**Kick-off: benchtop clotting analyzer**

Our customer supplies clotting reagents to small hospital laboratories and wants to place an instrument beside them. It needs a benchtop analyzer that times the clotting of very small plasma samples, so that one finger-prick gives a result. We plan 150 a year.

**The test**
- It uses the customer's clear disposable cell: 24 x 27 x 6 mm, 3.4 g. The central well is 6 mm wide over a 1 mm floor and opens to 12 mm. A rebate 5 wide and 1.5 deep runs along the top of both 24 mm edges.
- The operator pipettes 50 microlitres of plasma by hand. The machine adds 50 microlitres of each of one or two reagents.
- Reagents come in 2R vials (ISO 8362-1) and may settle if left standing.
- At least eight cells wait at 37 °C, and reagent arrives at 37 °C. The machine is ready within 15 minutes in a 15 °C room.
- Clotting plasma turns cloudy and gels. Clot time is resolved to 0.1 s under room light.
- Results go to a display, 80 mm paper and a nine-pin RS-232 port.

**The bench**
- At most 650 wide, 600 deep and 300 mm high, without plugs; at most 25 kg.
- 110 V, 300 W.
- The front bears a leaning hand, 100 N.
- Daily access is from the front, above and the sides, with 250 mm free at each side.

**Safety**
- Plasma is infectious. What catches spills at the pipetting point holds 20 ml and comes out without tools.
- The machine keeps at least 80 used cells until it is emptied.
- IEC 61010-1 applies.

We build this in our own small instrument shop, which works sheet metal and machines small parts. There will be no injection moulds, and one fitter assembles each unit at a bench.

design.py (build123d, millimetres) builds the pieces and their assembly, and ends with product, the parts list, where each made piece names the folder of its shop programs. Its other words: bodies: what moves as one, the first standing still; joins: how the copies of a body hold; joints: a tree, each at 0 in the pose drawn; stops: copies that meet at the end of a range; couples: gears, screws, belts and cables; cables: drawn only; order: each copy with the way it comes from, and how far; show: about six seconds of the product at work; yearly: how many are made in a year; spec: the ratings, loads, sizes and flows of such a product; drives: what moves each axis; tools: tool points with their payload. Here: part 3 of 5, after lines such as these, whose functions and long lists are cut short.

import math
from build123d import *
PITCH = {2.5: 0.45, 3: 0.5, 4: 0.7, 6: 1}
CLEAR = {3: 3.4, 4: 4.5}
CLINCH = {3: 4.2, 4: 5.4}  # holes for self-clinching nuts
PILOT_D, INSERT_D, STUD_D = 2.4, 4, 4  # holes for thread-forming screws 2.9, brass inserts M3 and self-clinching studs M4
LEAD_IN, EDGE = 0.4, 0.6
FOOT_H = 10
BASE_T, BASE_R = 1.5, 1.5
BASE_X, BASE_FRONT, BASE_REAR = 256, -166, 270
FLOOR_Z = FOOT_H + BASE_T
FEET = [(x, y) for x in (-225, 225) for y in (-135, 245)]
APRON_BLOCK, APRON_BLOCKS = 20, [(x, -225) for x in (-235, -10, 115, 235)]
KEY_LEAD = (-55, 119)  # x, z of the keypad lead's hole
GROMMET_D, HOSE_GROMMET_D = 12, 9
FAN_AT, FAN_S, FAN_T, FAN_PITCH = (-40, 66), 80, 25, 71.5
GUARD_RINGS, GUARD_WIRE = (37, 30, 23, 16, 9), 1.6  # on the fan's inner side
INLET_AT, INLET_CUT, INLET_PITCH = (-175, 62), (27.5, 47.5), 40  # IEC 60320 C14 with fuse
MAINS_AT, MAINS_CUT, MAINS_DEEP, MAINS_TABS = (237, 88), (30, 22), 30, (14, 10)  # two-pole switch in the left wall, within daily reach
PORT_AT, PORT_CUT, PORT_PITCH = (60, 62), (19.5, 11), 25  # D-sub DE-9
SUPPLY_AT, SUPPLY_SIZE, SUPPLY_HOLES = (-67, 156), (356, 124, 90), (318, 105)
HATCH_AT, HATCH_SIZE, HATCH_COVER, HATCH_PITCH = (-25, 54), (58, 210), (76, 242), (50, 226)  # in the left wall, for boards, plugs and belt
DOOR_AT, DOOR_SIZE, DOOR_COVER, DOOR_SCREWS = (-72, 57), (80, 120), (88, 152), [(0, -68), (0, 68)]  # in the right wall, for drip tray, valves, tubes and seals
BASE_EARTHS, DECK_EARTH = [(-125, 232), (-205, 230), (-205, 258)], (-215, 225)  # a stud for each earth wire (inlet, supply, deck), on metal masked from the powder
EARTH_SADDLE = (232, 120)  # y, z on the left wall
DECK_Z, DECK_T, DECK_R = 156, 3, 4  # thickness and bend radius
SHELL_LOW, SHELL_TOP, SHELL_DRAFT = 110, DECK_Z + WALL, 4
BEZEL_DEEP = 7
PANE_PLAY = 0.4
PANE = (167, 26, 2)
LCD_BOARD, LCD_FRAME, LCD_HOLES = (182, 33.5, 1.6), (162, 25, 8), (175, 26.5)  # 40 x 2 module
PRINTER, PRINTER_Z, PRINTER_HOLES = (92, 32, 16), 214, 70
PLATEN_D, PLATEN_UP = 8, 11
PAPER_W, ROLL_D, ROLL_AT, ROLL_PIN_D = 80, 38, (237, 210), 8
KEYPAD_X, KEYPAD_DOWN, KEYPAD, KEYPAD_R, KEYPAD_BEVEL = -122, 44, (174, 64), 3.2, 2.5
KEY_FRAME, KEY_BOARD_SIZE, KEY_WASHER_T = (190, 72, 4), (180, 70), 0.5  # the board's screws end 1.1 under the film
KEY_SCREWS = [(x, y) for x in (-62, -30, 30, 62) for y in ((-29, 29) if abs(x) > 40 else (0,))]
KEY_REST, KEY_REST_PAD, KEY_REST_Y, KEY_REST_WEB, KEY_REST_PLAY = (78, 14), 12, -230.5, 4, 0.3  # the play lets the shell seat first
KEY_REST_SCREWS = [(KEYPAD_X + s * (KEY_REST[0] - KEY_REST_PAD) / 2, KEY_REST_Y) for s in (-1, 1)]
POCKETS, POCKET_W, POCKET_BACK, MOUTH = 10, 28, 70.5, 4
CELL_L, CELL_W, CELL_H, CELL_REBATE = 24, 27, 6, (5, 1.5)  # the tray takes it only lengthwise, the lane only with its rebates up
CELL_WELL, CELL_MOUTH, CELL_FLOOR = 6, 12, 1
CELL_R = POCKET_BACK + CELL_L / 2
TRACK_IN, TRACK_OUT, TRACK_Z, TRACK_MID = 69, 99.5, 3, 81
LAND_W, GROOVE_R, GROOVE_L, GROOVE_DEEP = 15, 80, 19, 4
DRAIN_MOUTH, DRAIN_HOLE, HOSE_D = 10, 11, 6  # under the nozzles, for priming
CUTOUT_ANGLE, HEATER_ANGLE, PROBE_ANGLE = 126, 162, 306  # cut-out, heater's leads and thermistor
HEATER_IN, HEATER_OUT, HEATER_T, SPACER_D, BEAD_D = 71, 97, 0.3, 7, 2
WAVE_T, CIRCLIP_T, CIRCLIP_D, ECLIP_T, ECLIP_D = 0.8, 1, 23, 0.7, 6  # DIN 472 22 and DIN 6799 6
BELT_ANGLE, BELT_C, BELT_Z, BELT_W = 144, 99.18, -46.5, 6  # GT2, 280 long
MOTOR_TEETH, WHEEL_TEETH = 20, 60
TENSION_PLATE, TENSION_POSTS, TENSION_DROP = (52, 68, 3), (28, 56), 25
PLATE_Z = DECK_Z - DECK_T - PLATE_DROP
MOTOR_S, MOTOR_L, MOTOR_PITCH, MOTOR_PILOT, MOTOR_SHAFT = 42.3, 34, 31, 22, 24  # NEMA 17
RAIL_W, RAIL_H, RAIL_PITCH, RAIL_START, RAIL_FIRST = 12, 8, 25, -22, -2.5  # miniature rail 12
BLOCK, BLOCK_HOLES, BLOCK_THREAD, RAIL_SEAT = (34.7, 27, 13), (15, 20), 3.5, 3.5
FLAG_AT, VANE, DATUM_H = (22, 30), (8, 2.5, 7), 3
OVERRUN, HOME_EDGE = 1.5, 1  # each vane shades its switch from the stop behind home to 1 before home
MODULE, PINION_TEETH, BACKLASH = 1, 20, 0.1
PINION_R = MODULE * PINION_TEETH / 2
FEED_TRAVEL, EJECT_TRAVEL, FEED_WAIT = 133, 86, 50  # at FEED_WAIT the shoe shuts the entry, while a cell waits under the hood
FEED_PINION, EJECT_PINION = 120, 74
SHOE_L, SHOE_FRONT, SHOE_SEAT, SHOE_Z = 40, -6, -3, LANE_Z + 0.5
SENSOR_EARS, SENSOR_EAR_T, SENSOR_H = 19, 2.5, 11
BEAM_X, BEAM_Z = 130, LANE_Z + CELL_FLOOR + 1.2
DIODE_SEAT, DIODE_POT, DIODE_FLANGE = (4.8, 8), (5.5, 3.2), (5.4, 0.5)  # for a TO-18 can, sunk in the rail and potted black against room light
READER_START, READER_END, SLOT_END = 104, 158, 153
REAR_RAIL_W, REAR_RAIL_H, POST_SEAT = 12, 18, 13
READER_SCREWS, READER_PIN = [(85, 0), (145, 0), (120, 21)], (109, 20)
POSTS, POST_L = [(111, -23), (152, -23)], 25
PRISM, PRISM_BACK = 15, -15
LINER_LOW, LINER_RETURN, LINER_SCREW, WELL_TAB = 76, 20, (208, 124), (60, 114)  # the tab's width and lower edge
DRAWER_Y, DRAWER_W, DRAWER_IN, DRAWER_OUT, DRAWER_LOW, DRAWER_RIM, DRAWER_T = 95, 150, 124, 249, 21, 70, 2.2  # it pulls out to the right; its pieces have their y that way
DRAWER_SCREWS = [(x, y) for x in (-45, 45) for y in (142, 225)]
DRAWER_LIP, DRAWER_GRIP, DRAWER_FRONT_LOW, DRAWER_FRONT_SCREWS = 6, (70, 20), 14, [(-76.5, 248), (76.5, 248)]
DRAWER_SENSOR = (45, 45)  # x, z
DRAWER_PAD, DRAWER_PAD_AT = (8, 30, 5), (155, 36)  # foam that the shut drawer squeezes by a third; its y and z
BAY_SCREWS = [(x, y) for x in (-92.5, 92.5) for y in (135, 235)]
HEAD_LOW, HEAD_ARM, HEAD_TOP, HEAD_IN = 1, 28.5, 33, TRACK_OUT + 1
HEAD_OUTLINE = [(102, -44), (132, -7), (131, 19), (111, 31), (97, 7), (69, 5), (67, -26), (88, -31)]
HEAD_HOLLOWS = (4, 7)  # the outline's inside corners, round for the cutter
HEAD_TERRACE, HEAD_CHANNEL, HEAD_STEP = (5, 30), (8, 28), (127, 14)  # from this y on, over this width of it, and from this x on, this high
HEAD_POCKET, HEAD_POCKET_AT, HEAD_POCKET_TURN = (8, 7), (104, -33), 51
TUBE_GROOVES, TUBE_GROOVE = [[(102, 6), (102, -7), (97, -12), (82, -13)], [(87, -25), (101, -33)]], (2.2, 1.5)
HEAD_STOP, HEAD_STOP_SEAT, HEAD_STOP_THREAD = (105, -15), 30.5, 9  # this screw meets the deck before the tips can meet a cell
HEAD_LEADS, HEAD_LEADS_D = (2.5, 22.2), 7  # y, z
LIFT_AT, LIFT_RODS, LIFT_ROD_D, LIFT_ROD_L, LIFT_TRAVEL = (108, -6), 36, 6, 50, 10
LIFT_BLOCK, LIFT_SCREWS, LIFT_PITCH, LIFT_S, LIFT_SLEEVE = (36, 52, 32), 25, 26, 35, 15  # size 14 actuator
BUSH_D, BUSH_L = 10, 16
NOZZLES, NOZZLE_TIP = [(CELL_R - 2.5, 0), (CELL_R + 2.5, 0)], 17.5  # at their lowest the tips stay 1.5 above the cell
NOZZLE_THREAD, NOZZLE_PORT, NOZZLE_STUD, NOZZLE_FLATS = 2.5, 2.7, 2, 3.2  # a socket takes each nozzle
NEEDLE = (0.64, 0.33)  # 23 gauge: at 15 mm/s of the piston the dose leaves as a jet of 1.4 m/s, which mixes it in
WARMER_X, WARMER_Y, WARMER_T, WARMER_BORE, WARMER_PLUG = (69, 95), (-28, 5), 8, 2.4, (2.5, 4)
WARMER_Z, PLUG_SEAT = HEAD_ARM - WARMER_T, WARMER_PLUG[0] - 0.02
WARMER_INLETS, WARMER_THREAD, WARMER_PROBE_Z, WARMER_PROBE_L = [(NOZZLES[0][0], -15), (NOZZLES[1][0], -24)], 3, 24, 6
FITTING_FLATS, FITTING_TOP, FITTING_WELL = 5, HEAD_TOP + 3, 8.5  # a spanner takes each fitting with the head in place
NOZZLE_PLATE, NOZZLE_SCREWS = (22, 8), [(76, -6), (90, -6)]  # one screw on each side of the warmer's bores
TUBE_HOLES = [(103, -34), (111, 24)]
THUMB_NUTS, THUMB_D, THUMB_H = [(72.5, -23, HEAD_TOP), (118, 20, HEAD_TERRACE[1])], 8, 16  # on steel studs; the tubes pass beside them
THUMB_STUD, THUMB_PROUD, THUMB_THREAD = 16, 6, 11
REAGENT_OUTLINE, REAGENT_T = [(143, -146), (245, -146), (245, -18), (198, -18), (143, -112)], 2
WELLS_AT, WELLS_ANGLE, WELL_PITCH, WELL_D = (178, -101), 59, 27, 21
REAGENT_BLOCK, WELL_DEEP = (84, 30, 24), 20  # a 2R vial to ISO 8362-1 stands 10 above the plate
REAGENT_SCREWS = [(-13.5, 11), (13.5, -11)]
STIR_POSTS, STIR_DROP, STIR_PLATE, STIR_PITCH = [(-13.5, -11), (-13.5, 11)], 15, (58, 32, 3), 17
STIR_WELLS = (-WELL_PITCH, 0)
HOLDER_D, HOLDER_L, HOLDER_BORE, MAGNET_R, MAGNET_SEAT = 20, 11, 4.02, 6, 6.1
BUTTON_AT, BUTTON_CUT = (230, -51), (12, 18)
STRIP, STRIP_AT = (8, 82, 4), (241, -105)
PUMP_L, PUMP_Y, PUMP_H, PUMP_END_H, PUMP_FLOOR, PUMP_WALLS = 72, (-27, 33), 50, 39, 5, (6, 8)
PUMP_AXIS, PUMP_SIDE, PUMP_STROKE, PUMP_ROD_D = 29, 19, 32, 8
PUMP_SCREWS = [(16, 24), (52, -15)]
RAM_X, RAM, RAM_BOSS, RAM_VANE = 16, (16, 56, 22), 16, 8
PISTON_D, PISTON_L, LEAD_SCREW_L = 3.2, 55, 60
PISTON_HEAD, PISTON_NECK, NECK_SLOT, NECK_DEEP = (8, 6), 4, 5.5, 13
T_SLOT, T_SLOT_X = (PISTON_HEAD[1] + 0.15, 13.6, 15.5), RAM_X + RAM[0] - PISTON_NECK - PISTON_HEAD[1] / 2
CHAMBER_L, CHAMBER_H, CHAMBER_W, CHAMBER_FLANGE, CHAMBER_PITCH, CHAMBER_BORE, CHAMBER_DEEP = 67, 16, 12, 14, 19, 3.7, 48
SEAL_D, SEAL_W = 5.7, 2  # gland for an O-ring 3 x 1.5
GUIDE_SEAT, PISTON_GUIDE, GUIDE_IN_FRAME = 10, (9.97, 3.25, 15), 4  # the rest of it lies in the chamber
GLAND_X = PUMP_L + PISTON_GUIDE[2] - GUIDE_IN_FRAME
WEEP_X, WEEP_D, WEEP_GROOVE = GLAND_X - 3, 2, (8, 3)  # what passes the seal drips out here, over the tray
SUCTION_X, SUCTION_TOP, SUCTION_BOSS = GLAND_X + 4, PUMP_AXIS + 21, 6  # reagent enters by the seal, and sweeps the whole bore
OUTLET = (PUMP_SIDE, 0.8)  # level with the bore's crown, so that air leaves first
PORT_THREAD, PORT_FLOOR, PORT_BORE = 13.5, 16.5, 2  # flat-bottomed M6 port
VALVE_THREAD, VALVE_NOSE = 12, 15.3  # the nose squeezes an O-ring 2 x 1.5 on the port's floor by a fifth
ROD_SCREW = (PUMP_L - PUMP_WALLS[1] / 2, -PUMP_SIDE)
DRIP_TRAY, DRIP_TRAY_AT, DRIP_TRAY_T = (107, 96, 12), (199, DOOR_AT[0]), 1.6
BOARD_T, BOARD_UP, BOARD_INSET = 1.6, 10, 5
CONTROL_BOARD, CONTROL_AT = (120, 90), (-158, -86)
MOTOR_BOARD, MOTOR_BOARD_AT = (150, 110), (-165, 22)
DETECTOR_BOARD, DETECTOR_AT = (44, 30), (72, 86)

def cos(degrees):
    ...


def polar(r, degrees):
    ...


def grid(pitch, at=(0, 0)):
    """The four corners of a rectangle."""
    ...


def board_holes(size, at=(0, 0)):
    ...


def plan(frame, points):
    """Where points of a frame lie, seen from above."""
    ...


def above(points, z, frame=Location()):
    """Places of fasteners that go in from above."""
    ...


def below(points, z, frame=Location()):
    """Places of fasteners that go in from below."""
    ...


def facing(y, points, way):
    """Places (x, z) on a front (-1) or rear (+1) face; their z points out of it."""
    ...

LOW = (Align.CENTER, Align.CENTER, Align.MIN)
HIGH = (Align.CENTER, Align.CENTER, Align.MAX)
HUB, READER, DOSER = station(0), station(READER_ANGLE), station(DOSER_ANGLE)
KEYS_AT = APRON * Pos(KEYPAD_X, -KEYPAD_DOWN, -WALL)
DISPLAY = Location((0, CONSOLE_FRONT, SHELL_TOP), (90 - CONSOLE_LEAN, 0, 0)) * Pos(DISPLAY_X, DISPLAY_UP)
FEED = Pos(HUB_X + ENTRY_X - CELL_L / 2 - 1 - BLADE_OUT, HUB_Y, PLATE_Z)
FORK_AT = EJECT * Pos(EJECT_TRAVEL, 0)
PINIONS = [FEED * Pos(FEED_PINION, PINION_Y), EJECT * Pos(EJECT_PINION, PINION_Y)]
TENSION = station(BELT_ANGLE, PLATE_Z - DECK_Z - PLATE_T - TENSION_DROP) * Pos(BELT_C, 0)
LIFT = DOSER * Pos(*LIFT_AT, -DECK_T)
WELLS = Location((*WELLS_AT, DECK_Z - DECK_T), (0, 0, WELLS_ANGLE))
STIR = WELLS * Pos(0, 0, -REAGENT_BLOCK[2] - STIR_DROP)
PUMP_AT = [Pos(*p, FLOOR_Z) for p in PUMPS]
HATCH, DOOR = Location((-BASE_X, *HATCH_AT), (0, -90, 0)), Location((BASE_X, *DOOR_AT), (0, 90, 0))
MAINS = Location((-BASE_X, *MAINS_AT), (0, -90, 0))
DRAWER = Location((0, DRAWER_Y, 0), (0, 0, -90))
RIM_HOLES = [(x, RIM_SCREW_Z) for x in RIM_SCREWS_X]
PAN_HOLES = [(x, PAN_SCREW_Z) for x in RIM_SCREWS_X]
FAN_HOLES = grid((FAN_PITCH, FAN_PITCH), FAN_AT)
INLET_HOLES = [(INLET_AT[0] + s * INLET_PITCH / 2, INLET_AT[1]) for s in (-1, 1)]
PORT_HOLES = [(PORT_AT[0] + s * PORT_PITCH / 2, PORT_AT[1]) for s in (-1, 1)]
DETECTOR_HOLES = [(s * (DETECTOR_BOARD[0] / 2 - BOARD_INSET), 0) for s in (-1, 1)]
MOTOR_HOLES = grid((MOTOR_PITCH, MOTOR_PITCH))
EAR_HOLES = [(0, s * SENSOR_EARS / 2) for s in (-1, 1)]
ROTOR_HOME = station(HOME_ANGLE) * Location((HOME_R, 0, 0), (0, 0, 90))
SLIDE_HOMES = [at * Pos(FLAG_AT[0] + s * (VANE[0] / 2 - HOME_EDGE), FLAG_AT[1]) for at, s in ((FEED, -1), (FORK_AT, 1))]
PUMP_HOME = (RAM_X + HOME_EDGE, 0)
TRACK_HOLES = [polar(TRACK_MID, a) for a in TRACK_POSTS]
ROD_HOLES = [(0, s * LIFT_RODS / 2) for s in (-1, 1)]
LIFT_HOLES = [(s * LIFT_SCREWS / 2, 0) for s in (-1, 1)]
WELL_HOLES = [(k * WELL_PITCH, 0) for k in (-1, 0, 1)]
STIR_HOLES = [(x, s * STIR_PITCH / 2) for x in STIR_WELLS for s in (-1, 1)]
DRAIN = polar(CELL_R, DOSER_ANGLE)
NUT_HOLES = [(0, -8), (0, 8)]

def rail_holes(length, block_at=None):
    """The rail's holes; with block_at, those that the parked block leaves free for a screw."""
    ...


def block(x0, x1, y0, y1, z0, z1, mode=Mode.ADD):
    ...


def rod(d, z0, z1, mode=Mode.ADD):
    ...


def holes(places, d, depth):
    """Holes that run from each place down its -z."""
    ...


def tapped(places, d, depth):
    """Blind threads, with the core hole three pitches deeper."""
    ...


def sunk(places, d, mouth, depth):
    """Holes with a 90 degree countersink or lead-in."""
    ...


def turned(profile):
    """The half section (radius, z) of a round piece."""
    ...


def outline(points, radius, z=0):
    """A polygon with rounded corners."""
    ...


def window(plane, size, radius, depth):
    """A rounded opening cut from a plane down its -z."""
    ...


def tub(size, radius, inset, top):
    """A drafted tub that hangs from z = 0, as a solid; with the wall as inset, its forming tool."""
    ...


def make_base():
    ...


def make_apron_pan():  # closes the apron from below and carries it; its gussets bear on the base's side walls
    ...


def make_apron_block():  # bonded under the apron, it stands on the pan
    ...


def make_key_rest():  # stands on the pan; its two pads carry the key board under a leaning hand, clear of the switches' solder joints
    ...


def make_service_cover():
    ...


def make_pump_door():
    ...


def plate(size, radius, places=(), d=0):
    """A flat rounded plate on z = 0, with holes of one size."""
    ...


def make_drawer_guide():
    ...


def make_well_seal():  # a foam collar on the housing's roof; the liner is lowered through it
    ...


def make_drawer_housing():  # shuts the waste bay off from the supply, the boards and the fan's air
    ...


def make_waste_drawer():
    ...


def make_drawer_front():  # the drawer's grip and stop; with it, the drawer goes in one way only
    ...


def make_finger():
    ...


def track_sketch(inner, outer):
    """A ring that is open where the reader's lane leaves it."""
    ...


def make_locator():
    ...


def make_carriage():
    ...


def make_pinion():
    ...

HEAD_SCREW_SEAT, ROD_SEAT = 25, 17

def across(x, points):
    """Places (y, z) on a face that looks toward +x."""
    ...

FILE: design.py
def make_dispenser_head():
    lift = Pos(*LIFT_AT)
    with BuildPart() as head:
        with BuildSketch(Plane.XY.offset(HEAD_LOW)):
            Polygon(*HEAD_OUTLINE, align=None)
            for k, corner in enumerate(HEAD_OUTLINE):
                fillet(vertices().sort_by_distance((*corner, 0))[0], 6.5 if k in HEAD_HOLLOWS else 3)
        extrude(amount=HEAD_TOP - HEAD_LOW)
        rod(2 * HEAD_IN, 0, HEAD_ARM, Mode.SUBTRACT)
        block(HEAD_IN, 2 * HEAD_IN, HEAD_TERRACE[0], 50, HEAD_TERRACE[1], HEAD_TOP, Mode.SUBTRACT)
        window(Plane((HEAD_STEP[0], HEAD_TERRACE[0] + HEAD_CHANNEL[0] / 2, HEAD_TOP)), (42, HEAD_CHANNEL[0]), 2, HEAD_TOP - HEAD_CHANNEL[1])
        block(HEAD_STEP[0], 2 * HEAD_IN, -50, 50, HEAD_STEP[1], HEAD_TOP, Mode.SUBTRACT)
        window(Plane(Location((*HEAD_POCKET_AT, HEAD_TOP), (0, 0, HEAD_POCKET_TURN))), HEAD_POCKET, 1.2, 6)
        with BuildSketch(Plane.XY.offset(HEAD_TOP)):
            for a, b in [run for path in TUBE_GROOVES for run in zip(path, path[1:])]:
                with Locations(a):
                    SlotCenterPoint(((b[0] - a[0]) / 2, (b[1] - a[1]) / 2), (0, 0), TUBE_GROOVE[0])
        extrude(amount=-TUBE_GROOVE[1], mode=Mode.SUBTRACT)
        holes(above(WARMER_INLETS, HEAD_TOP), FITTING_WELL, HEAD_TOP - HEAD_ARM)
        for d, floor in ((6.5, HEAD_STOP_SEAT), (CLEAR[3], HEAD_LOW + HEAD_STOP_THREAD), (3, HEAD_LOW)):
            holes(above([HEAD_STOP], HEAD_TOP), d, HEAD_TOP - floor)
        holes(above(TUBE_HOLES, HEAD_TOP), 3.5, HEAD_TOP)
        holes(across(HEAD_STEP[0], [HEAD_LEADS]), HEAD_LEADS_D, HEAD_STEP[0] - HEAD_IN + 1)
        holes(above([(0, 0)], HEAD_TOP, lift) + above(NOZZLE_SCREWS, HEAD_TOP), CLEAR[3], HEAD_TOP)
        holes(above([(0, 0)], HEAD_TOP, lift), 6.5, HEAD_TOP - HEAD_SCREW_SEAT)
        sunk(below(ROD_HOLES, HEAD_LOW, lift), LIFT_ROD_D - 0.05, LIFT_ROD_D + 0.8, ROD_SEAT - HEAD_LOW + 1)
        holes([Pos(*THUMB_NUTS[0])], CLEAR[4], HEAD_TOP - HEAD_ARM)
        tapped([Pos(*THUMB_NUTS[1])], 4, THUMB_THREAD)
    return head.part


WARMER_BORES = [(x, WARMER_Z + WARMER_T / 2, WARMER_Y[1] - y + 0.5) for x, y in WARMER_INLETS]  # x, z, length


def make_reagent_warmer():  # each bore keeps the next dose at 37 C; it begins at its inlet and is plugged at its nozzle, so all of it is swept
    with BuildPart() as warmer:
        block(*WARMER_X, *WARMER_Y, WARMER_Z, HEAD_ARM)
        for x, z, length in WARMER_BORES:
            holes(facing(WARMER_Y[1], [(x, z)], 1), WARMER_BORE, length)
            holes(facing(WARMER_Y[1], [(x, z)], 1), PLUG_SEAT, WARMER_PLUG[1])
        for ports, d, depth in ((above(WARMER_INLETS, HEAD_ARM), 3, WARMER_THREAD), (below(NOZZLES, WARMER_Z), NOZZLE_THREAD, NOZZLE_PORT)):
            holes(ports, d - PITCH[d], WARMER_T / 2)
            holes(ports, d, depth)
        holes(above(NOZZLE_SCREWS, HEAD_ARM), 3, WARMER_T)
        holes(above(THUMB_NUTS[:1], HEAD_ARM), 4, WARMER_T)
        holes(across(WARMER_X[1], [(HEAD_LEADS[0], WARMER_PROBE_Z)]), BEAD_D + 0.1, WARMER_PROBE_L)
    return warmer.part


def make_nozzle_plate():  # spreads the load of the two screws that carry warmer and nozzles
    with BuildPart() as clamp:
        with BuildSketch():
            with Locations((Vector(NOZZLE_SCREWS[0]) + Vector(NOZZLE_SCREWS[1])) / 2):
                RectangleRounded(*NOZZLE_PLATE, 2)
            with Locations(*NOZZLE_SCREWS):
                Circle(CLEAR[3] / 2, mode=Mode.SUBTRACT)
        extrude(amount=1)
    return clamp.part


def make_thumb_nut():
    with BuildPart() as nut:
        rod(THUMB_D, 0, THUMB_H)
        chamfer(nut.edges().sort_by(Axis.Z)[-1], EDGE)
        rod(4 - PITCH[4], 0, THUMB_H, Mode.SUBTRACT)
        rod(4, 0, THUMB_THREAD, Mode.SUBTRACT)
    return nut.part


ROD_RUN, ROD_RUN_D = LIFT_ROD_L - ROD_SEAT + HEAD_LOW, LIFT_ROD_D - 0.08  # the play lets the acetal head grow with heat


def make_lift_rod():  # ground where it runs, knurled where the head is pressed on
    with BuildPart() as guide:
        rod(LIFT_ROD_D, 0, LIFT_ROD_L)
        chamfer(guide.edges().filter_by(GeomType.CIRCLE), LEAD_IN)
        add(tube(LIFT_ROD_D + 1, ROD_RUN_D, 0, ROD_RUN), mode=Mode.SUBTRACT)
    return guide.part


def make_lift_block():
    high = LIFT_BLOCK[2]
    with BuildPart() as guide:
        Box(*LIFT_BLOCK, align=HIGH)
        holes(above([(0, 0)], 0), LIFT_SLEEVE + 1, high)
        holes(below([(0, 0)], -high), MOTOR_PILOT + 0.1, 2.5)
        sunk(above(ROD_HOLES, 0), BUSH_D - 0.03, BUSH_D + 0.8, BUSH_L + 1)
        holes(above(ROD_HOLES, 0), LIFT_ROD_D + 1, high)
        screws = above(grid((LIFT_PITCH, LIFT_PITCH)), 0)
        holes(screws, CLEAR[3], high)
        holes(screws, 6.5, 6)
        tapped(above(LIFT_HOLES, 0), 3, 8)
    return guide.part


# ================================================================ reagents and pumps
def make_reagent_plate():
    with BuildPart() as panel:
        extrude(outline(REAGENT_OUTLINE, 1.5), amount=REAGENT_T)
        holes(above(plan(WELLS, WELL_HOLES), REAGENT_T), WELL_D, REAGENT_T)
        with Locations(BUTTON_AT):
            Box(*BUTTON_CUT, 3 * REAGENT_T, mode=Mode.SUBTRACT)
    return panel.part


def make_edge_strip():
    with BuildPart() as strip:
        Box(*STRIP, align=LOW)
    return strip.part


def make_reagent_block():
    with BuildPart() as wells:
        Box(*REAGENT_BLOCK, align=HIGH)
        holes(above(WELL_HOLES, 0), WELL_D, WELL_DEEP)
        tapped(above(REAGENT_SCREWS, 0) + below(STIR_POSTS, -REAGENT_BLOCK[2]), 3, 8)
    return wells.part


def make_stirrer_plate():
    with BuildPart() as carrier:
        with BuildSketch():
            with Locations((sum(STIR_WELLS) / 2, 0)):
                RectangleRounded(*STIR_PLATE[:2], 4)
        extrude(amount=-STIR_PLATE[2])
        holes(above(STIR_POSTS + STIR_HOLES, 0), CLEAR[3], STIR_PLATE[2])
        holes(above([(x, 0) for x in STIR_WELLS], 0), 7.2, STIR_PLATE[2])
    return carrier.part


MAGNETS = [(0, -MAGNET_R), (0, MAGNET_R)]


def make_magnet_holder():
    with BuildPart() as holder:
        rod(HOLDER_D, 0, HOLDER_L)
        sunk(below([(0, 0)], 0), HOLDER_BORE, HOLDER_BORE + 2 * LEAD_IN, HOLDER_L)
        holes(above(MAGNETS, HOLDER_L), MAGNET_SEAT, 3)
        side = [Location((HOLDER_D / 2, 0, 2.5), (0, 90, 0))]
        holes(side, 3, HOLDER_D / 2 - 1)
    return holder.part


def along(x, points, way=1):
    """Places (y, z above the axis) on a face across a pump; their z points toward +x or -x."""
    return [Location((x, y, PUMP_AXIS + z), (0, 90 * way, 0)) for y, z in points]


CHAMBER_HOLES = [(PUMP_SIDE + s * CHAMBER_PITCH / 2, 0) for s in (-1, 1)]


def make_pump_frame():
    with BuildPart() as frame:
        block(0, PUMP_L, *PUMP_Y, 0, PUMP_FLOOR)
        block(0, PUMP_WALLS[0], *PUMP_Y, 0, PUMP_H)
        block(PUMP_L - PUMP_WALLS[1], PUMP_L, *PUMP_Y, 0, PUMP_END_H)
        with BuildSketch(Plane.YZ):  # the motor's pilot drops into this
            with Locations((0, PUMP_AXIS + 15)):
                SlotCenterToCenter(30, MOTOR_PILOT + 0.1, rotation=90)
        extrude(amount=PUMP_WALLS[0], mode=Mode.SUBTRACT)
        holes(along(0, MOTOR_HOLES, -1), CLEAR[3], PUMP_WALLS[0])
        holes(along(PUMP_L, [p for p in MOTOR_HOLES if p[1] < 0]), 7, PUMP_WALLS[1])  # for the driver
        sunk(along(PUMP_L, [(-PUMP_SIDE, 0)]), PUMP_ROD_D + 0.02, PUMP_ROD_D + 0.8, PUMP_L)
        holes(above([ROD_SCREW], PUMP_END_H), 3, PUMP_END_H - PUMP_AXIS)
        holes(along(PUMP_L, [(PUMP_SIDE, 0)]), PISTON_HEAD[0] + 0.5, PUMP_WALLS[1])
        holes(along(PUMP_L, [(PUMP_SIDE, 0)]), GUIDE_SEAT, GUIDE_IN_FRAME)
        holes(along(PUMP_L, CHAMBER_HOLES), 3, PUMP_WALLS[1])
        holes(above(PUMP_SCREWS, PUMP_FLOOR), 4, PUMP_FLOOR)
        holes(above(EAR_HOLES, PUMP_FLOOR, Pos(*PUMP_HOME)), 3, PUMP_FLOOR)
    return frame.part


def make_pump_carriage():  # black, for its vane
    end, half, low = RAM_X + RAM[0], RAM[1] / 2, PUMP_AXIS - RAM[2] / 2
    with BuildPart() as ram:
        block(RAM_X, end, -half, half, low, low + RAM[2])
        block(RAM_X, end, -VANE[1] / 2, VANE[1] / 2, low - RAM_VANE, low)
        fillet([e for e in ram.edges().filter_by(Axis.X) if abs(e.center().Z - low) < 0.1 and abs(e.center().Y) < VANE[1]], 2.6)
        block(PUMP_WALLS[0] + OVERRUN, RAM_X, -half, RAM_BOSS - half, low, low + RAM[2])  # lengthens the rod's bore, and stops the carriage with the piston still in its seal
        holes(along(end, [(0, 0)]), 10.4, RAM[0])
        sunk(along(end, [(-PUMP_SIDE, 0)]), PUMP_ROD_D + 0.1, PUMP_ROD_D + 0.9, end)
        holes(along(end, [(z, y) for y, z in NUT_HOLES]), 3, RAM[0])
        window(Plane((T_SLOT_X, PUMP_SIDE, low), x_dir=(1, 0, 0), z_dir=(0, 0, -1)), T_SLOT, 2.6, T_SLOT[2])  # the piston's head floats sideways in this T-slot
        block(end - PISTON_NECK - 1, end, PUMP_SIDE - NECK_SLOT / 2, PUMP_SIDE + NECK_SLOT / 2, low, low + NECK_DEEP, Mode.SUBTRACT)
    return ram.part


GUIDE_WEEP = WEEP_X - PUMP_L + GUIDE_IN_FRAME


def make_piston_guide():  # centres chamber, seal and piston on each other, and shuts the seal's gland
    outer, bore, length = PISTON_GUIDE
    with BuildPart() as guide:
        rod(outer, 0, length)
        chamfer(guide.edges().filter_by(GeomType.CIRCLE), EDGE)
        rod(bore, 0, length, Mode.SUBTRACT)
        add(tube(outer + 1, WEEP_GROOVE[0], GUIDE_WEEP - WEEP_GROOVE[1] / 2, GUIDE_WEEP + WEEP_GROOVE[1] / 2), mode=Mode.SUBTRACT)
        holes(across(outer / 2, [(0, GUIDE_WEEP)]), WEEP_D, outer)
    return guide.part


SUCTION_PORT, OUTLET_PORT = Pos(SUCTION_X, PUMP_SIDE, SUCTION_TOP), along(PUMP_L + CHAMBER_L, [OUTLET])[0]


def make_pump_chamber():
    bore, low = along(PUMP_L, [(PUMP_SIDE, 0)], -1), PUMP_AXIS - CHAMBER_H / 2
    with BuildPart() as chamber:
        for end, width, top in ((PUMP_L + CHAMBER_L, CHAMBER_W, low + CHAMBER_H), (SUCTION_X + SUCTION_BOSS, CHAMBER_W, SUCTION_TOP), (PUMP_L + CHAMBER_FLANGE, CHAMBER_PITCH + 9, SUCTION_TOP)):
            block(PUMP_L, end, PUMP_SIDE - width / 2, PUMP_SIDE + width / 2, low, top)
        holes(bore, CHAMBER_BORE, CHAMBER_DEEP)
        holes(bore, SEAL_D, GLAND_X - PUMP_L + SEAL_W)
        holes(bore, GUIDE_SEAT, GLAND_X - PUMP_L)
        for port, depth in ((SUCTION_PORT, SUCTION_TOP - PUMP_AXIS), (OUTLET_PORT, CHAMBER_L - CHAMBER_DEEP)):
            holes([port], 6, PORT_THREAD)
            holes([port], 6 - PITCH[6], PORT_FLOOR)
            holes([port], PORT_BORE, depth)
        holes(below([(WEEP_X, PUMP_SIDE)], low), WEEP_GROOVE[1], CHAMBER_H / 2)
        holes(along(PUMP_L, CHAMBER_HOLES, -1), CLEAR[3], CHAMBER_FLANGE)
    return chamber.part


def make_drip_tray():  # under seals, chambers and valves; it stands between two pads, and is lifted out through the pump door
    with BuildPart() as tray:
        Box(DRIP_TRAY[0] + 6, DRIP_TRAY[1] + 6, DRIP_TRAY_T, align=LOW)
        add(tub(DRIP_TRAY, 6, 0, 0))
        add(tub(DRIP_TRAY, 6, DRIP_TRAY_T, DRIP_TRAY_T + 1), mode=Mode.SUBTRACT)
    return tray.part


# ================================================================ bare boards
def make_control_board():
    return plate((*CONTROL_BOARD, BOARD_T), 3, board_holes(CONTROL_BOARD), 3.2)


def make_motor_board():
    return plate((*MOTOR_BOARD, BOARD_T), 3, board_holes(MOTOR_BOARD), 3.2)


def make_detector_board():
    return plate((*DETECTOR_BOARD, BOARD_T), 3, DETECTOR_HOLES, 3.2)


def make_key_board():
    return plate((*KEY_BOARD_SIZE, BOARD_T), 3, KEY_SCREWS, 3.2)


# ================================================================ bought parts
def socket(z, flats, deep):
    with BuildSketch(Plane.XY.offset(z)) as key:
        RegularPolygon(flats / 2, 6, major_radius=False)
    extrude(key.sketch, amount=-deep, mode=Mode.SUBTRACT)


def cap_screw(length):
    """ISO 4762 M3."""
    with BuildPart() as screw:
        rod(3, -length, 0)
        rod(5.5, 0, 3)
        socket(3, 2.5, 1.6)
    return screw.part


def dome(head, high, d, length):
    with BuildSketch(Plane.XZ) as half:
        with BuildLine():
            Polyline((0.2 * head, high), (0, high), (0, -length), (d / 2, -length), (d / 2, 0), (head / 2, 0), (head / 2, 0.2 * high))
            RadiusArc((head / 2, 0.2 * high), (0.2 * head, high), -0.6 * head)
        make_face()
    return half.sketch


def button_screw(d, length):
    """ISO 7380."""
    with BuildPart() as screw:
        revolve(dome(1.9 * d, 0.55 * d, d, length), Axis.Z)
        socket(0.55 * d, d / 2 + 0.4, 0.35 * d)
    return screw.part


def sunk_screw(length):
    """ISO 10642 M3."""
    with BuildPart() as screw:
        revolve(turned([(0, -length), (1.5, -length), (1.5, -1.86), (3.36, 0), (0, 0)]), Axis.Z)
        socket(0, 2, 1.1)
    return screw.part


def tapping_screw(d, length):
    high = 0.83 * d
    with BuildPart() as screw:
        revolve(dome(1.9 * d, high, d, length), Axis.Z)
        for turn in (0, 90):
            with Locations(Location((0, 0, high), (0, 0, turn))):
                Box(d - 0.1, d / 4, d / 2, align=HIGH, mode=Mode.SUBTRACT)
    return screw.part


def set_screw(d, length):
    with BuildPart() as screw:
        rod(d, -length, 0)
        socket(0, d / 2, d / 2)
    return screw.part


def tube(outer, inner, z0, z1):
    with BuildPart() as sleeve:
        rod(outer, z0, z1)
        if inner:
            rod(inner, z0, z1, Mode.SUBTRACT)
    return sleeve.part


def hexagon(flats, length, bore, stud=0):
    """A nut or standoff on z = 0; a stud stands on its top."""
    with BuildPart() as nut:
        with BuildSketch():
            RegularPolygon(flats / 2, 6, major_radius=False)
        extrude(amount=length)
        rod(bore, 0, 8 if stud else length, Mode.SUBTRACT)
        if stud:
            rod(bore, length, length + stud)
    return nut.part


def clinch_nut(d, body, high):
    with BuildPart() as nut:
        rod(body, 0, high)
        rod(CLINCH[d], -0.9, 0)
        rod(d, -1, high, Mode.SUBTRACT)
    return nut.part


def make_foot():
    with BuildPart() as foot:
        revolve(turned([(4.5, -FOOT_H), (8.5, -FOOT_H), (10, 0), (2.2, 0), (2.2, -4), (4.5, -4)]), Axis.Z)
    return foot.part


def grommet(hole, panel):
    with BuildPart() as ring:
        r = hole / 2
        revolve(turned([(r - 1.5, 1.5), (r + 1.5, 1.5), (r + 1.5, 0), (r, 0), (r, -panel), (r + 0.4, -panel), (r - 0.4, -panel - 3), (r - 1.5, -panel - 3)]), Axis.Z)
        for turn in (0, 60, 120):
            Box(2 * hole, 1.5, panel + 3, rotation=(0, 0, turn), align=HIGH, mode=Mode.SUBTRACT)
    return ring.part


def saddle(high):
    """A wire saddle that hangs from z = 0; the leads run through it along x."""
    with BuildPart() as clip:
        Box(17, 17, 1.5, align=HIGH)
        Box(4, 17, high + 3, align=HIGH)
        block(-3, 3, -7, 7, -1.5 - high, -1.5, Mode.SUBTRACT)
        block(-3, 3, -0.4, 0.4, -3 - high, -2, Mode.SUBTRACT)
    return clip.part


def dowel(d, length, bore=0):
    """An ISO 2338 pin, or a sintered bush."""
    with BuildPart() as pin:
        add(tube(d, bore, 0, length))
        chamfer(pin.edges().filter_by(GeomType.CIRCLE), 0.3 if bore else d / 10)
    return pin.part


def hex_standoff(length):
    with BuildPart() as post:
        rod(6.49, 0, length)
        chamfer(post.edges().filter_by(GeomType.CIRCLE), 0.44)
        with BuildSketch():
            RegularPolygon(2.75, 6, major_radius=False, rotation=30)
        extrude(amount=length, mode=Mode.INTERSECT)
        holes(above([(0, 0)], length) + below([(0, 0)], 0), 3, min(8, length / 2))
    return post.part


def make_ring_terminal():
    with BuildPart() as lug:
        rod(8, 0, 0.8)
        block(0, 9, -2, 2, 0, 0.8)
        block(8, 17, -2, 2, 0, 4)
        rod(4.3, 0, 1, Mode.SUBTRACT)
    return lug.part


def make_flange_nut():
    with BuildPart() as nut:
        add(hexagon(7, 4.6, 4))
        add(tube(10, 4, 0, 0.8))
    return nut.part


def make_e_clip():
    with BuildPart() as clip:
        rod(12, 0, ECLIP_T)
        rod(ECLIP_D, 0, ECLIP_T, Mode.SUBTRACT)
        block(0, 7, -2.6, 2.6, 0, ECLIP_T, Mode.SUBTRACT)
    return clip.part


def make_circlip():
    with BuildPart() as clip:
        rod(CIRCLIP_D, 0, CIRCLIP_T)
        rod(18.5, 0, CIRCLIP_T, Mode.SUBTRACT)
        block(0, 15, -3, 3, 0, CIRCLIP_T, Mode.SUBTRACT)
    return clip.part


def o_ring(bore, cord):
    with BuildPart() as ring:
        Torus((bore + cord) / 2, cord / 2)
    return ring.part


def stepper(side, pitch, shaft):
    """A hybrid stepper's case, with its face on z = 0 and its socket toward -y."""
    with BuildPart() as case:
        Box(side, side, MOTOR_L, align=HIGH)
        chamfer(case.edges().filter_by(Axis.Z), 4.5)
        rod(MOTOR_PILOT, 0, 2)
        block(-8, 8, -side / 2 - 5, 0, 1 - MOTOR_L, 9 - MOTOR_L)
        rod(shaft + 0.1, -16, 2, Mode.SUBTRACT)
        holes(above(grid((pitch, pitch)), 0), 3, 4.5)
    return case.part


def d_shaft(d, low, top, flat):
    with BuildPart() as shaft:
        rod(d, low, top)
        block(d / 2 - 0.5, d, -d, d, top - flat, top, Mode.SUBTRACT)
    return shaft.part


def make_lead_nut():
    with BuildPart() as nut:
        rod(22, -3.5, 0)
        rod(10.2, 0, 11.5)
        rod(8, -4, 12, Mode.SUBTRACT)
        holes(above(NUT_HOLES, 0), 3.5, 3.5)
    return nut.part


def make_lift_actuator():
    with BuildPart() as case:
        add(stepper(LIFT_S, LIFT_PITCH, 6))
        rod(LIFT_SLEEVE, 2, 24)
        rod(6.1, 0, 24, Mode.SUBTRACT)
    return case.part


LIFT_ROD_TOP = LIFT_BLOCK[2] + DECK_T + HEAD_LOW


def make_lift_output():
    with BuildPart() as output:
        rod(6, -10, LIFT_ROD_TOP)
        holes(above([(0, 0)], LIFT_ROD_TOP), 3, 8)
    return output.part


def pulley(teeth, bore, hub, screw):
    """A GT2 pulley on its hub's end, with a set screw along x."""
    tip = teeth / math.pi - 0.254
    with BuildPart() as wheel:
        with BuildSketch(Plane.XY.offset(8)):
            Circle(tip)
            with PolarLocations(tip - 0.2, teeth):
                Circle(0.58, mode=Mode.SUBTRACT)
        extrude(amount=7)
        rod(hub, 0, 7)
        for z in (7, 15):
            rod(round(2 * tip + 3.8), z, z + 1)
        rod(bore, 0, 16, Mode.SUBTRACT)
        holes([Location((hub / 2, 0, 3.5), (0, 90, 0))], screw, hub / 2 - 1)
    return wheel.part


def make_belt():
    """From the wheel at the origin to the motor's pulley on +x."""
    with BuildPart() as belt:
        with BuildSketch():
            for grow, mode in ((0.9, Mode.ADD), (-0.254, Mode.SUBTRACT)):
                big, small = WHEEL_TEETH / math.pi + grow, MOTOR_TEETH / math.pi + grow
                touch = math.degrees(math.acos((big - small) / BELT_C))
                a, b = polar(big, touch), Vector(BELT_C, 0) + Vector(*polar(small, touch))
                with BuildLine():
                    Line(a, b)
                    ThreePointArc(b, (BELT_C + small, 0), (b.X, -b.Y))
                    Line((b.X, -b.Y), (a[0], -a[1]))
                    ThreePointArc((a[0], -a[1]), (-big, 0), a)
                make_face(mode=mode)
        extrude(amount=BELT_W / 2, both=True)
    return belt.part


def rail(length):
    with BuildPart() as guide:
        block(RAIL_START, RAIL_START + length, -RAIL_W / 2, RAIL_W / 2, 0, RAIL_H)
        for s in (-1, 1):  # ball tracks
            block(RAIL_START, RAIL_START + length, s * RAIL_W / 2 - 0.8, s * RAIL_W / 2 + 0.8, 5, 6.6, Mode.SUBTRACT)
        holes(above(rail_holes(length), RAIL_H), 3.5, RAIL_H)
        holes(above(rail_holes(length), RAIL_H), 6, RAIL_H - RAIL_SEAT)
    return guide.part


def make_rail_block():
    with BuildPart() as runner:
        block(-BLOCK[0] / 2, BLOCK[0] / 2, -BLOCK[1] / 2, BLOCK[1] / 2, 3, BLOCK[2])
        block(-BLOCK[0], BLOCK[0], -RAIL_W / 2 - 0.03, RAIL_W / 2 + 0.03, 0, RAIL_H + 0.03, Mode.SUBTRACT)
        for s in (-1, 1):
            block(-BLOCK[0] / 2, BLOCK[0] / 2, s * RAIL_W / 2 - 0.77, s * RAIL_W / 2 + 0.77, 5.03, 6.57)
        holes(above(grid(BLOCK_HOLES), BLOCK[2]), 3, BLOCK_THREAD)
    return runner.part


def make_home_switch():
    with BuildPart() as switch:
        with BuildSketch():
            SlotCenterToCenter(SENSOR_EARS, 6.2, rotation=90)
        extrude(amount=SENSOR_EAR_T)
        block(-3.1, 3.1, -6.4, 6.4, 0, SENSOR_H)
        block(-4, 4, -2.5, 2.5, 3, SENSOR_H, Mode.SUBTRACT)
        holes(above(EAR_HOLES, SENSOR_EAR_T), 3.2, SENSOR_EAR_T)
    return switch.part

def make_foil_heater():
    with BuildPart() as foil:
        extrude(track_sketch(HEATER_IN, HEATER_OUT), amount=-HEATER_T)
        holes(above(TRACK_HOLES + [polar(TRACK_MID, PROBE_ANGLE)], 0), SPACER_D + 0.6, HEATER_T)
        holes(above([DRAIN], 0), DRAIN_HOLE, HEATER_T)
        holes(above([polar(TRACK_MID, CUTOUT_ANGLE)], 0), 17, HEATER_T)
    return foil.part


def make_reader_heater():
    with BuildPart() as foil:
        block(HEATER_IN, READER_END - 0.5, 1 - LAND_W / 2, LAND_W / 2 - 1, -HEATER_T, 0)
        block(SLOT_END + 0.5, READER_END - 0.5, 0, POCKET_W / 2 + REAR_RAIL_W, -HEATER_T, 0)
        holes(above(READER_SCREWS[:2], 0), SPACER_D + 0.6, HEATER_T)
    return foil.part


def make_warmer_heater():
    with BuildPart() as foil:
        block(WARMER_X[0] + 1, WARMER_X[1], WARMER_Y[0] + 1, WARMER_Y[1] - 0.5, -HEATER_T, 0)
        window(Plane((CELL_R, 0, 0)), (10.5, 5.5), 2, HEATER_T)
    return foil.part


def make_drain_barb():
    with BuildPart() as barb:
        with BuildSketch():
            RegularPolygon(4, 6, major_radius=False)
        extrude(amount=-TRACK_Z)
        rod(6, 0, 4.5)
        rod(HOSE_D - 1.5, -15, 0)
        rod(3, -15, 4.5, Mode.SUBTRACT)
    return barb.part


def make_cutout():
    with BuildPart() as thermostat:
        rod(4, 0, 5)
        rod(16, -11, 0)
        for s in (-1, 1):
            block(s * 4.5 - 0.4, s * 4.5 + 0.4, -2.4, 2.4, -17, -11)
    return thermostat.part


def make_thermistor():
    with BuildPart() as probe:
        with BuildSketch():
            RegularPolygon(2.75, 6, major_radius=False)
        extrude(amount=-8)
        rod(3, 0, 5)
    return probe.part


def make_prism():
    with BuildPart() as prism:
        with BuildSketch(Plane.YZ):
            Polygon((0, 0), (0, PRISM), (-PRISM, 0), align=None)
        extrude(amount=PRISM / 2, both=True)
    return prism.part


def make_lamp():
    """A 5 mm lens package on its flange."""
    with BuildPart() as lamp:
        rod(5, 1, 8.6)
        fillet(lamp.edges().sort_by(Axis.Z)[-1], 2.3)
        rod(5.8, 0, 1)
        block(-1.5, 1.5, -0.25, 0.25, -4, 0)
    return lamp.part


def make_photodiode():
    """A TO-18 can on its flange."""
    with BuildPart() as diode:
        rod(4.7, 0, 4.6)
        rod(DIODE_FLANGE[0], -DIODE_FLANGE[1], 0)
        block(-1.5, 1.5, -0.25, 0.25, -DIODE_POT[1] - 2, 0)
    return diode.part


def make_potting():
    with BuildPart() as resin:
        rod(DIODE_POT[0], -DIODE_POT[1], -DIODE_FLANGE[1])
        add(make_photodiode(), mode=Mode.SUBTRACT)
    return resin.part


def make_post():
    with BuildPart() as post:
        rod(4, -7, 0)
        rod(5, 0, POST_L)
        rod(9, POST_L, POST_L + 4)
        socket(POST_L + 4, 3, 2.5)
    return post.part


def make_nozzle():
    with BuildPart() as nozzle:
        with BuildSketch():
            RegularPolygon(NOZZLE_FLATS / 2, 6, major_radius=False)
        extrude(amount=-1.5)
        rod(NOZZLE_THREAD, 0, NOZZLE_STUD)
        rod(NEEDLE[0], NOZZLE_TIP - WARMER_Z, 0)
        rod(NEEDLE[1], NOZZLE_TIP - WARMER_Z, NOZZLE_STUD, Mode.SUBTRACT)
    return nozzle.part


def make_tube_fitting():
    with BuildPart() as fitting:
        add(hexagon(FITTING_FLATS, FITTING_TOP - HEAD_ARM, 0.8))
        add(tube(3, 0.8, 0.5 - WARMER_THREAD, 0))
    return fitting.part


def make_piston():
    with BuildPart() as piston:
        rod(PISTON_HEAD[0], -PISTON_NECK - PISTON_HEAD[1], -PISTON_NECK)
        rod(PISTON_D, -PISTON_NECK, PISTON_L)
    return piston.part


def make_valve():
    with BuildPart() as valve:
        rod(4.8, -VALVE_NOSE, 0)
        rod(6, -VALVE_THREAD, 0)
        block(-8, 8, -8, 8, 0, 16)
        rod(16, 16, 38)
        with Locations(Location((-8, 0, 8), (0, -90, 0))):
            rod(6, 0, 5)  # ferrule nut
        rod(1.5, -VALVE_NOSE, 8, Mode.SUBTRACT)
    return valve.part


CHECK_VALVE_H = 11


def make_check_valve():  # behind a blocked nozzle, it lets the dose go back to the vial
    with BuildPart() as valve:
        add(hexagon(8, 6, 1.5))
        rod(4.8, -VALVE_NOSE, 0)
        rod(6, -VALVE_THREAD, CHECK_VALVE_H)  # stud and ferrule nut
        rod(1.5, -VALVE_NOSE, CHECK_VALVE_H, Mode.SUBTRACT)
    return valve.part


def make_gear_motor():
    with BuildPart() as motor:
        rod(25, -19, 0)
        rod(24.4, -48, -19)
        rod(7, 0, 2.5)
        rod(4.1, -9, 2.5, Mode.SUBTRACT)
        holes(above([(0, s * STIR_PITCH / 2) for s in (-1, 1)], 0), 3, 4)
    return motor.part


def make_supply():
    length, width, high = SUPPLY_SIZE
    with BuildPart() as supply:
        block(-length / 2, length / 2, -width / 2, width / 2, 0, 3)
        block(-length / 2, length / 2, width / 2 - 3, width / 2, 0, high)  # chassis and heat sink
        block(-140, -45, -24, 24, 3, 83)  # transformer core
        block(-122, -63, -44, 44, 14, 72)  # its windings
        block(-176, -154, -30, 30, 3, 24)  # shrouded mains terminals
        block(-25, 140, -45, 50, 3, 12)  # regulator board
        block(60, 120, -58, -45, 3, 20)  # output terminals
        with Locations((5, 15), (45, 15), (85, 15)):
            rod(35, 12, 72)
        with Locations(*grid(SUPPLY_HOLES)):
            rod(9, 0, 8)
        holes(below(grid(SUPPLY_HOLES), 0), 4, 8)
    return supply.part


def make_fan_frame():
    with BuildPart() as frame:
        with BuildSketch():
            RectangleRounded(FAN_S, FAN_S, 4)
            Circle(38.2, mode=Mode.SUBTRACT)
        extrude(amount=FAN_T)
        for turn in (0, 90):
            Box(FAN_S - 2, 4, 3, rotation=(0, 0, turn), align=LOW)
        rod(35, 0, 3)
        rod(8, 3, 18)
        holes(below(grid((FAN_PITCH, FAN_PITCH)), 0), 4, FAN_T)
    return frame.part


def make_fan_rotor():
    with BuildPart() as rotor:
        rod(35, 4, 23)
        for k in range(7):
            with Locations(Rot(0, 0, 360 * k / 7) * Location((26, 0, 13.5), (40, 0, 0))):
                Box(21, 20, 1.2)
        rod(8.1, 4, 18.05, Mode.SUBTRACT)
    return rotor.part


def make_fan_guard():
    with BuildPart() as guard:
        with BuildSketch():
            for r in GUARD_RINGS:
                Circle(r + GUARD_WIRE / 2)
                Circle(r - GUARD_WIRE / 2, mode=Mode.SUBTRACT)
            for turn in (45, 135):
                Rectangle(FAN_PITCH / cos(45), GUARD_WIRE, rotation=turn)
            with Locations(*grid((FAN_PITCH, FAN_PITCH))):
                Circle(4)
                Circle(CLEAR[4] / 2, mode=Mode.SUBTRACT)
        extrude(amount=GUARD_WIRE)
    return guard.part


def make_inlet():
    with BuildPart() as inlet:
        with BuildSketch():
            RectangleRounded(31, 51.5, 2)
            SlotOverall(50, 12)
        extrude(amount=3)
        with BuildSketch():
            RectangleRounded(INLET_CUT[0] - 0.4, INLET_CUT[1] - 0.4, 2)
        extrude(amount=-24)
        with BuildSketch(Plane((0, 13.5, 3))):
            Polygon((-12, -8), (12, -8), (12, 3), (7, 8), (-7, 8), (-12, 3), align=None)
        extrude(amount=-16, mode=Mode.SUBTRACT)
        for x, y in ((-7, 11.5), (7, 11.5), (0, 15.5)):
            block(x - 1, x + 1, y - 2, y + 2, -13, -1)
        block(-11, 11, -4, 3, 3, 4)  # fuse drawer
        holes(above([(s * INLET_PITCH / 2, 0) for s in (-1, 1)], 3), CLEAR[3], 3)
    return inlet.part


def make_mains_switch():
    with BuildPart() as switch:
        Box(MAINS_CUT[0] + 2, MAINS_CUT[1] + 3, 2, align=LOW)
        Box(MAINS_CUT[0] - 0.4, MAINS_CUT[1] - 0.4, MAINS_DEEP - 9, align=HIGH)
        for s in (-1, 1):  # snap catches
            block(-3, 3, s * MAINS_CUT[1] / 2 - 0.5, s * MAINS_CUT[1] / 2 + 0.5, -BASE_T - 2, -BASE_T)
        for x, y in grid(MAINS_TABS):
            block(x - 3.15, x + 3.15, y - 0.4, y + 0.4, -MAINS_DEEP, 9 - MAINS_DEEP)
        block(-12, 12, -8, 8, 2, 6)  # rocker
    return switch.part


def make_serial_port():
    with BuildPart() as port:
        with BuildSketch():
            RectangleRounded(31, 12.6, 1)
        extrude(amount=-5)
        block(-9, 9, -5, 5, -12, -5)
        extrude(outline([(-8.6, -4), (8.6, -4), (7.2, 4), (-7.2, 4)], 1.5), amount=6)
        holes(above([(s * PORT_PITCH / 2, 0) for s in (-1, 1)], 0), 3, 5)
    return port.part


def make_button():
    with BuildPart() as button:
        Box(BUTTON_CUT[0] + 3, BUTTON_CUT[1] + 3, 2.5, align=LOW)
        Box(BUTTON_CUT[0] - 0.2, BUTTON_CUT[1] - 0.2, 20, align=HIGH)
        for s in (-1, 1):  # snap catches
            block(-3, 3, s * BUTTON_CUT[1] / 2 - 0.5, s * BUTTON_CUT[1] / 2 + 0.5, -REAGENT_T - 2, -REAGENT_T)
        block(-4.55, 4.55, -6.55, 6.55, -4, 3, Mode.SUBTRACT)
    return button.part


def make_button_cap():
    with BuildPart() as cap:
        block(-4.5, 4.5, -6.5, 6.5, -2, 4.5)
    return cap.part


def make_display():
    with BuildPart() as display:
        Box(*LCD_BOARD, align=HIGH)
        Box(*LCD_FRAME, align=LOW)
        block(40, 80, -9, 9, -LCD_BOARD[2] - 6, 0)  # serial interface
        holes(above(grid(LCD_HOLES), 0), 3.5, LCD_BOARD[2])
    return display.part


def make_printer():
    with BuildPart() as printer:
        Box(*PRINTER, align=LOW)
        block(-PAPER_W / 2 - 2, PAPER_W / 2 + 2, -PLATEN_D / 2 - 0.2, PRINTER[1], PLATEN_UP - 5.5, PRINTER[2], Mode.SUBTRACT)
        holes([Location((PRINTER[0] / 2 - 1, 0, PLATEN_UP), (0, 90, 0))], 3.1, PRINTER[0] - 2)
        holes(below([(s * PRINTER_HOLES / 2, 0) for s in (-1, 1)], 0), 3, 5)
    return printer.part


def make_platen():
    with BuildPart() as platen:
        rod(PLATEN_D, -PAPER_W / 2 - 1.9, PAPER_W / 2 + 1.9)
        rod(3, 1.1 - PRINTER[0] / 2, PRINTER[0] / 2 - 1.1)
    return platen.part


def make_cell():
    with BuildPart() as cell:
        with BuildSketch():
            RectangleRounded(CELL_L, CELL_W, 1)
        extrude(amount=CELL_H)
        chamfer(cell.edges().group_by(Axis.Z)[0], 0.5)  # rides over the joints between the tracks
        sunk(above([(0, 0)], CELL_H), CELL_WELL, CELL_MOUTH, CELL_H - CELL_FLOOR)
        with Locations((0, 0, CELL_H)), GridLocations(0, CELL_W - CELL_REBATE[0], 1, 2):
            Box(CELL_L, *CELL_REBATE, align=HIGH, mode=Mode.SUBTRACT)
    return cell.part


# ================================================================ where the copies stand
FLIP, ALONG_X = Rot(180, 0, 0), Rot(0, 90, 0)
DECK_LOW = DECK_Z - DECK_T
CARRIAGES = [FEED, FORK_AT]
SHAFTS = [at * Rot(0, 0, math.degrees(x / PINION_R) % (360 / PINION_TEETH) - 90) for at, x in zip(PINIONS, (FEED_PINION, EJECT_PINION - EJECT_TRAVEL))]
CAROUSEL_MOTOR = TENSION * Pos(0, 0, -TENSION_PLATE[2])
PUMP_MOTORS = [at * Location((0, 0, PUMP_AXIS), (0, 90, 0)) * Rot(0, 0, -90) for at in PUMP_AT]
PUMP_HOMES = [at * Pos(*PUMP_HOME, PUMP_FLOOR) for at in PUMP_AT]
HOMES = [ROTOR_HOME, *SLIDE_HOMES, *PUMP_HOMES]
STIRRERS = [STIR * Pos(x, 0, -STIR_PLATE[2]) for x in STIR_WELLS]
HOLDERS = [STIR * Pos(x, 0, 3) for x in STIR_WELLS]
LIFT_MOTOR = LIFT * Pos(0, 0, -LIFT_BLOCK[2])
FAN = facing(BASE_REAR - BASE_T, [FAN_AT], -1)[0]
LCD = DISPLAY * Pos(0, 0, -BEZEL_DEEP - PANE[2] - PANE_PLAY - LCD_FRAME[2])
KEY_BOARD = KEYS_AT * Pos(0, 0, -KEY_FRAME[2] - BOARD_T)
DETECTOR = Pos(*DETECTOR_AT, PLATE_Z)
BUTTON = Pos(*BUTTON_AT, DECK_Z + REAGENT_T)
EARTHS = [*[Location((*p, FLOOR_Z), (0, 0, 180)) for p in BASE_EARTHS], Location((*DECK_EARTH, DECK_LOW), (0, 0, -90)) * FLIP]
BOARD_Z = FLOOR_Z + BOARD_UP
SHOE = FEED * Pos(0, 0, DECK_Z + SHOE_Z - PLATE_Z)
DRAWER_EYE = DRAWER * facing(DRAWER_IN - 2.5, [DRAWER_SENSOR], -1)[0]
READER_REAR = POCKET_W / 2 + REAR_RAIL_W
DIODE = READER * facing(READER_REAR - DIODE_POT[1], [(BEAM_X, BEAM_Z)], -1)[0]


def in_pumps(places):
    return [at * p for at in PUMP_AT for p in places]


def radial(frame, r, z):
    """A set screw's place: its top at r along the frame's x."""
    return frame * Pos(r, 0, z) * ALONG_X


if __name__ == "__main__":
    cap6, cap8, cap10, cap12, cap20, cap30 = (cap_screw(n) for n in (6, 8, 10, 12, 20, 30))
    m3x6, m3x8, m3x10, m3x12, m3x16, m4x6, m4x8, m4x10 = (button_screw(*n) for n in ((3, 6), (3, 8), (3, 10), (3, 12), (3, 16), (4, 6), (4, 8), (4, 10)))
    m3x5, sunk8, tap9, clinch, pad = button_screw(3, 5), sunk_screw(8), tapping_screw(2.9, 9.5), clinch_nut(4, 7.9, 2), plate(DRAWER_PAD, 1)
    motor, motor_shaft, pump_motor = stepper(MOTOR_S, MOTOR_PITCH, 5), d_shaft(5, -15.95, MOTOR_SHAFT, 15), stepper(MOTOR_S, MOTOR_PITCH, 8)
    finger, foot, locator, carriage, pinion, runner, home, lamp = make_finger(), make_foot(), make_locator(), make_carriage(), make_pinion(), make_rail_block(), make_home_switch(), make_lamp()
    pump_frame, pump_carriage, chamber, holder, thumb, lift_rod, prism = make_pump_frame(), make_pump_carriage(), make_pump_chamber(), make_magnet_holder(), make_thumb_nut(), make_lift_rod(), make_prism()
    assembly = Compound(children=[
        Location() * make_base(),  # Base-1
        *[at * clinch for at in above(FEET, FLOOR_Z) + facing(BASE_FRONT + BASE_T, RIM_HOLES + PAN_HOLES, 1) + facing(BASE_REAR - BASE_T, RIM_HOLES, -1) + above(DRAWER_SCREWS, FLOOR_Z + BASE_T, DRAWER) + [DRAWER_EYE]],  # Clinch nut
        *[at * foot for at in above(FEET, FOOT_H)],  # Foot
        *[at * m4x10 for at in below(FEET, FOOT_H - 4)],  # Foot screw
        *[at * clinch for at in below(grid(HATCH_PITCH), -BASE_T, HATCH) + below(DOOR_SCREWS, -BASE_T, DOOR)],  # Hatch nut
        HATCH * make_service_cover(),  # Service cover-1
        DOOR * make_pump_door(),  # Pump door-1
        *[at * m4x6 for at in above(grid(HATCH_PITCH), BASE_T, HATCH) + above(DOOR_SCREWS, BASE_T, DOOR)],  # Hatch screw
        Location() * make_apron_pan(),  # Apron pan-1
        *[at * m4x6 for at in facing(BASE_FRONT - BASE_T, PAN_HOLES, -1)],  # Pan screw
        *[at * make_apron_block() for at in above(APRON_BLOCKS, SHELL_LOW + BASE_T)],  # Apron block
        Pos(KEYPAD_X, KEY_REST_Y, SHELL_LOW + BASE_T) * make_key_rest(),  # Key rest-1
        *[at * tap9 for at in below(APRON_BLOCKS + KEY_REST_SCREWS, SHELL_LOW)],  # Apron screw
        facing(BASE_FRONT, [KEY_LEAD], -1)[0] * grommet(GROMMET_D, BASE_T),  # Keypad grommet-1
        Pos(*SUPPLY_AT, FLOOR_Z) * make_supply(),  # Power supply-1
        *[at * m4x8 for at in below(grid(SUPPLY_HOLES, SUPPLY_AT), FOOT_H)],  # Supply screw
        FAN * make_fan_frame(),  # Fan frame-1
        FAN * make_fan_rotor(),  # Fan rotor-1
        *[at * m4x10 for at in facing(BASE_REAR, FAN_HOLES, 1)],  # Fan screw
        FAN * Pos(0, 0, FAN_T) * make_fan_guard(),  # Fan guard-1
        *[at * m4x10 for at in above(grid((FAN_PITCH, FAN_PITCH)), FAN_T + GUARD_WIRE, FAN)],  # Guard screw
        facing(BASE_REAR, [INLET_AT], 1)[0] * make_inlet(),  # Mains inlet-1
        *[at * m3x8 for at in facing(BASE_REAR + 3, INLET_HOLES, 1)],  # Inlet screw
        *[at * hexagon(5.5, 2.4, 3) for at in facing(BASE_REAR - BASE_T, INLET_HOLES, -1)],  # Inlet nut
        MAINS * make_mains_switch(),  # Mains switch-1
        facing(BASE_REAR - BASE_T, [PORT_AT], 1)[0] * make_serial_port(),  # Serial port-1
        *[at * m3x6 for at in facing(BASE_REAR, PORT_HOLES, 1)],  # Port screw
        *[at * Pos(0, 0, -t) * tube(STUD_D, 0, 0, 12) for at, t in zip(EARTHS, (BASE_T, BASE_T, BASE_T, DECK_T))],  # Earth stud
        *[at * make_ring_terminal() for at in EARTHS],  # Earth terminal
        *[at * Pos(0, 0, 0.8) * make_flange_nut() for at in EARTHS],  # Earth nut
        Location((BASE_T - BASE_X, *EARTH_SADDLE), (0, -90, 90)) * saddle(11),  # Wall saddle-1
        DRAWER * Pos(0, 0, FLOOR_Z) * make_drawer_guide(),  # Drawer guide-1
        *[at * m4x6 for at in below(DRAWER_SCREWS, FOOT_H, DRAWER)],  # Drawer guide screw
        *[DRAWER * Location((s * (DRAWER_W / 2 + 1), *DRAWER_PAD_AT), (0, -90 * s, 0)) * pad for s in (-1, 1)],  # Drawer pad
        DRAWER_EYE * Pos(0, 0, -2) * tube(4, 0, 0, 15),  # Drawer sensor-1
        DRAWER * make_drawer_housing(),  # Drawer housing-1
        *[at * clinch for at in above(BAY_SCREWS, FLOOR_Z + BASE_T, DRAWER)],  # Drawer housing nut
        *[at * m4x6 for at in below(BAY_SCREWS, FOOT_H, DRAWER)],  # Drawer housing screw
        Pos(0, 0, LINER_LOW + BASE_T) * make_well_seal(),  # Well seal-1
        DRAWER * make_waste_drawer(),  # Waste drawer-1
        DRAWER * make_drawer_front(),  # Drawer front-1
        *[at * m3x8 for at in above(DRAWER_FRONT_SCREWS, DRAWER_RIM + DRAWER_T + BASE_T, DRAWER)],  # Drawer screw
        *[at * hexagon(5.5, 2.4, 3) for at in below(DRAWER_FRONT_SCREWS, DRAWER_RIM, DRAWER)],  # Drawer nut
        Pos(*DRIP_TRAY_AT, FLOOR_Z + DRIP_TRAY[2]) * make_drip_tray(),  # Drip tray-1
        *[Pos(*DRIP_TRAY_AT) * Location((0, s * (DRIP_TRAY[1] + DRAWER_PAD[0]) / 2, FLOOR_Z), (0, 0, 90)) * pad for s in (-1, 1)],  # Drip tray pad
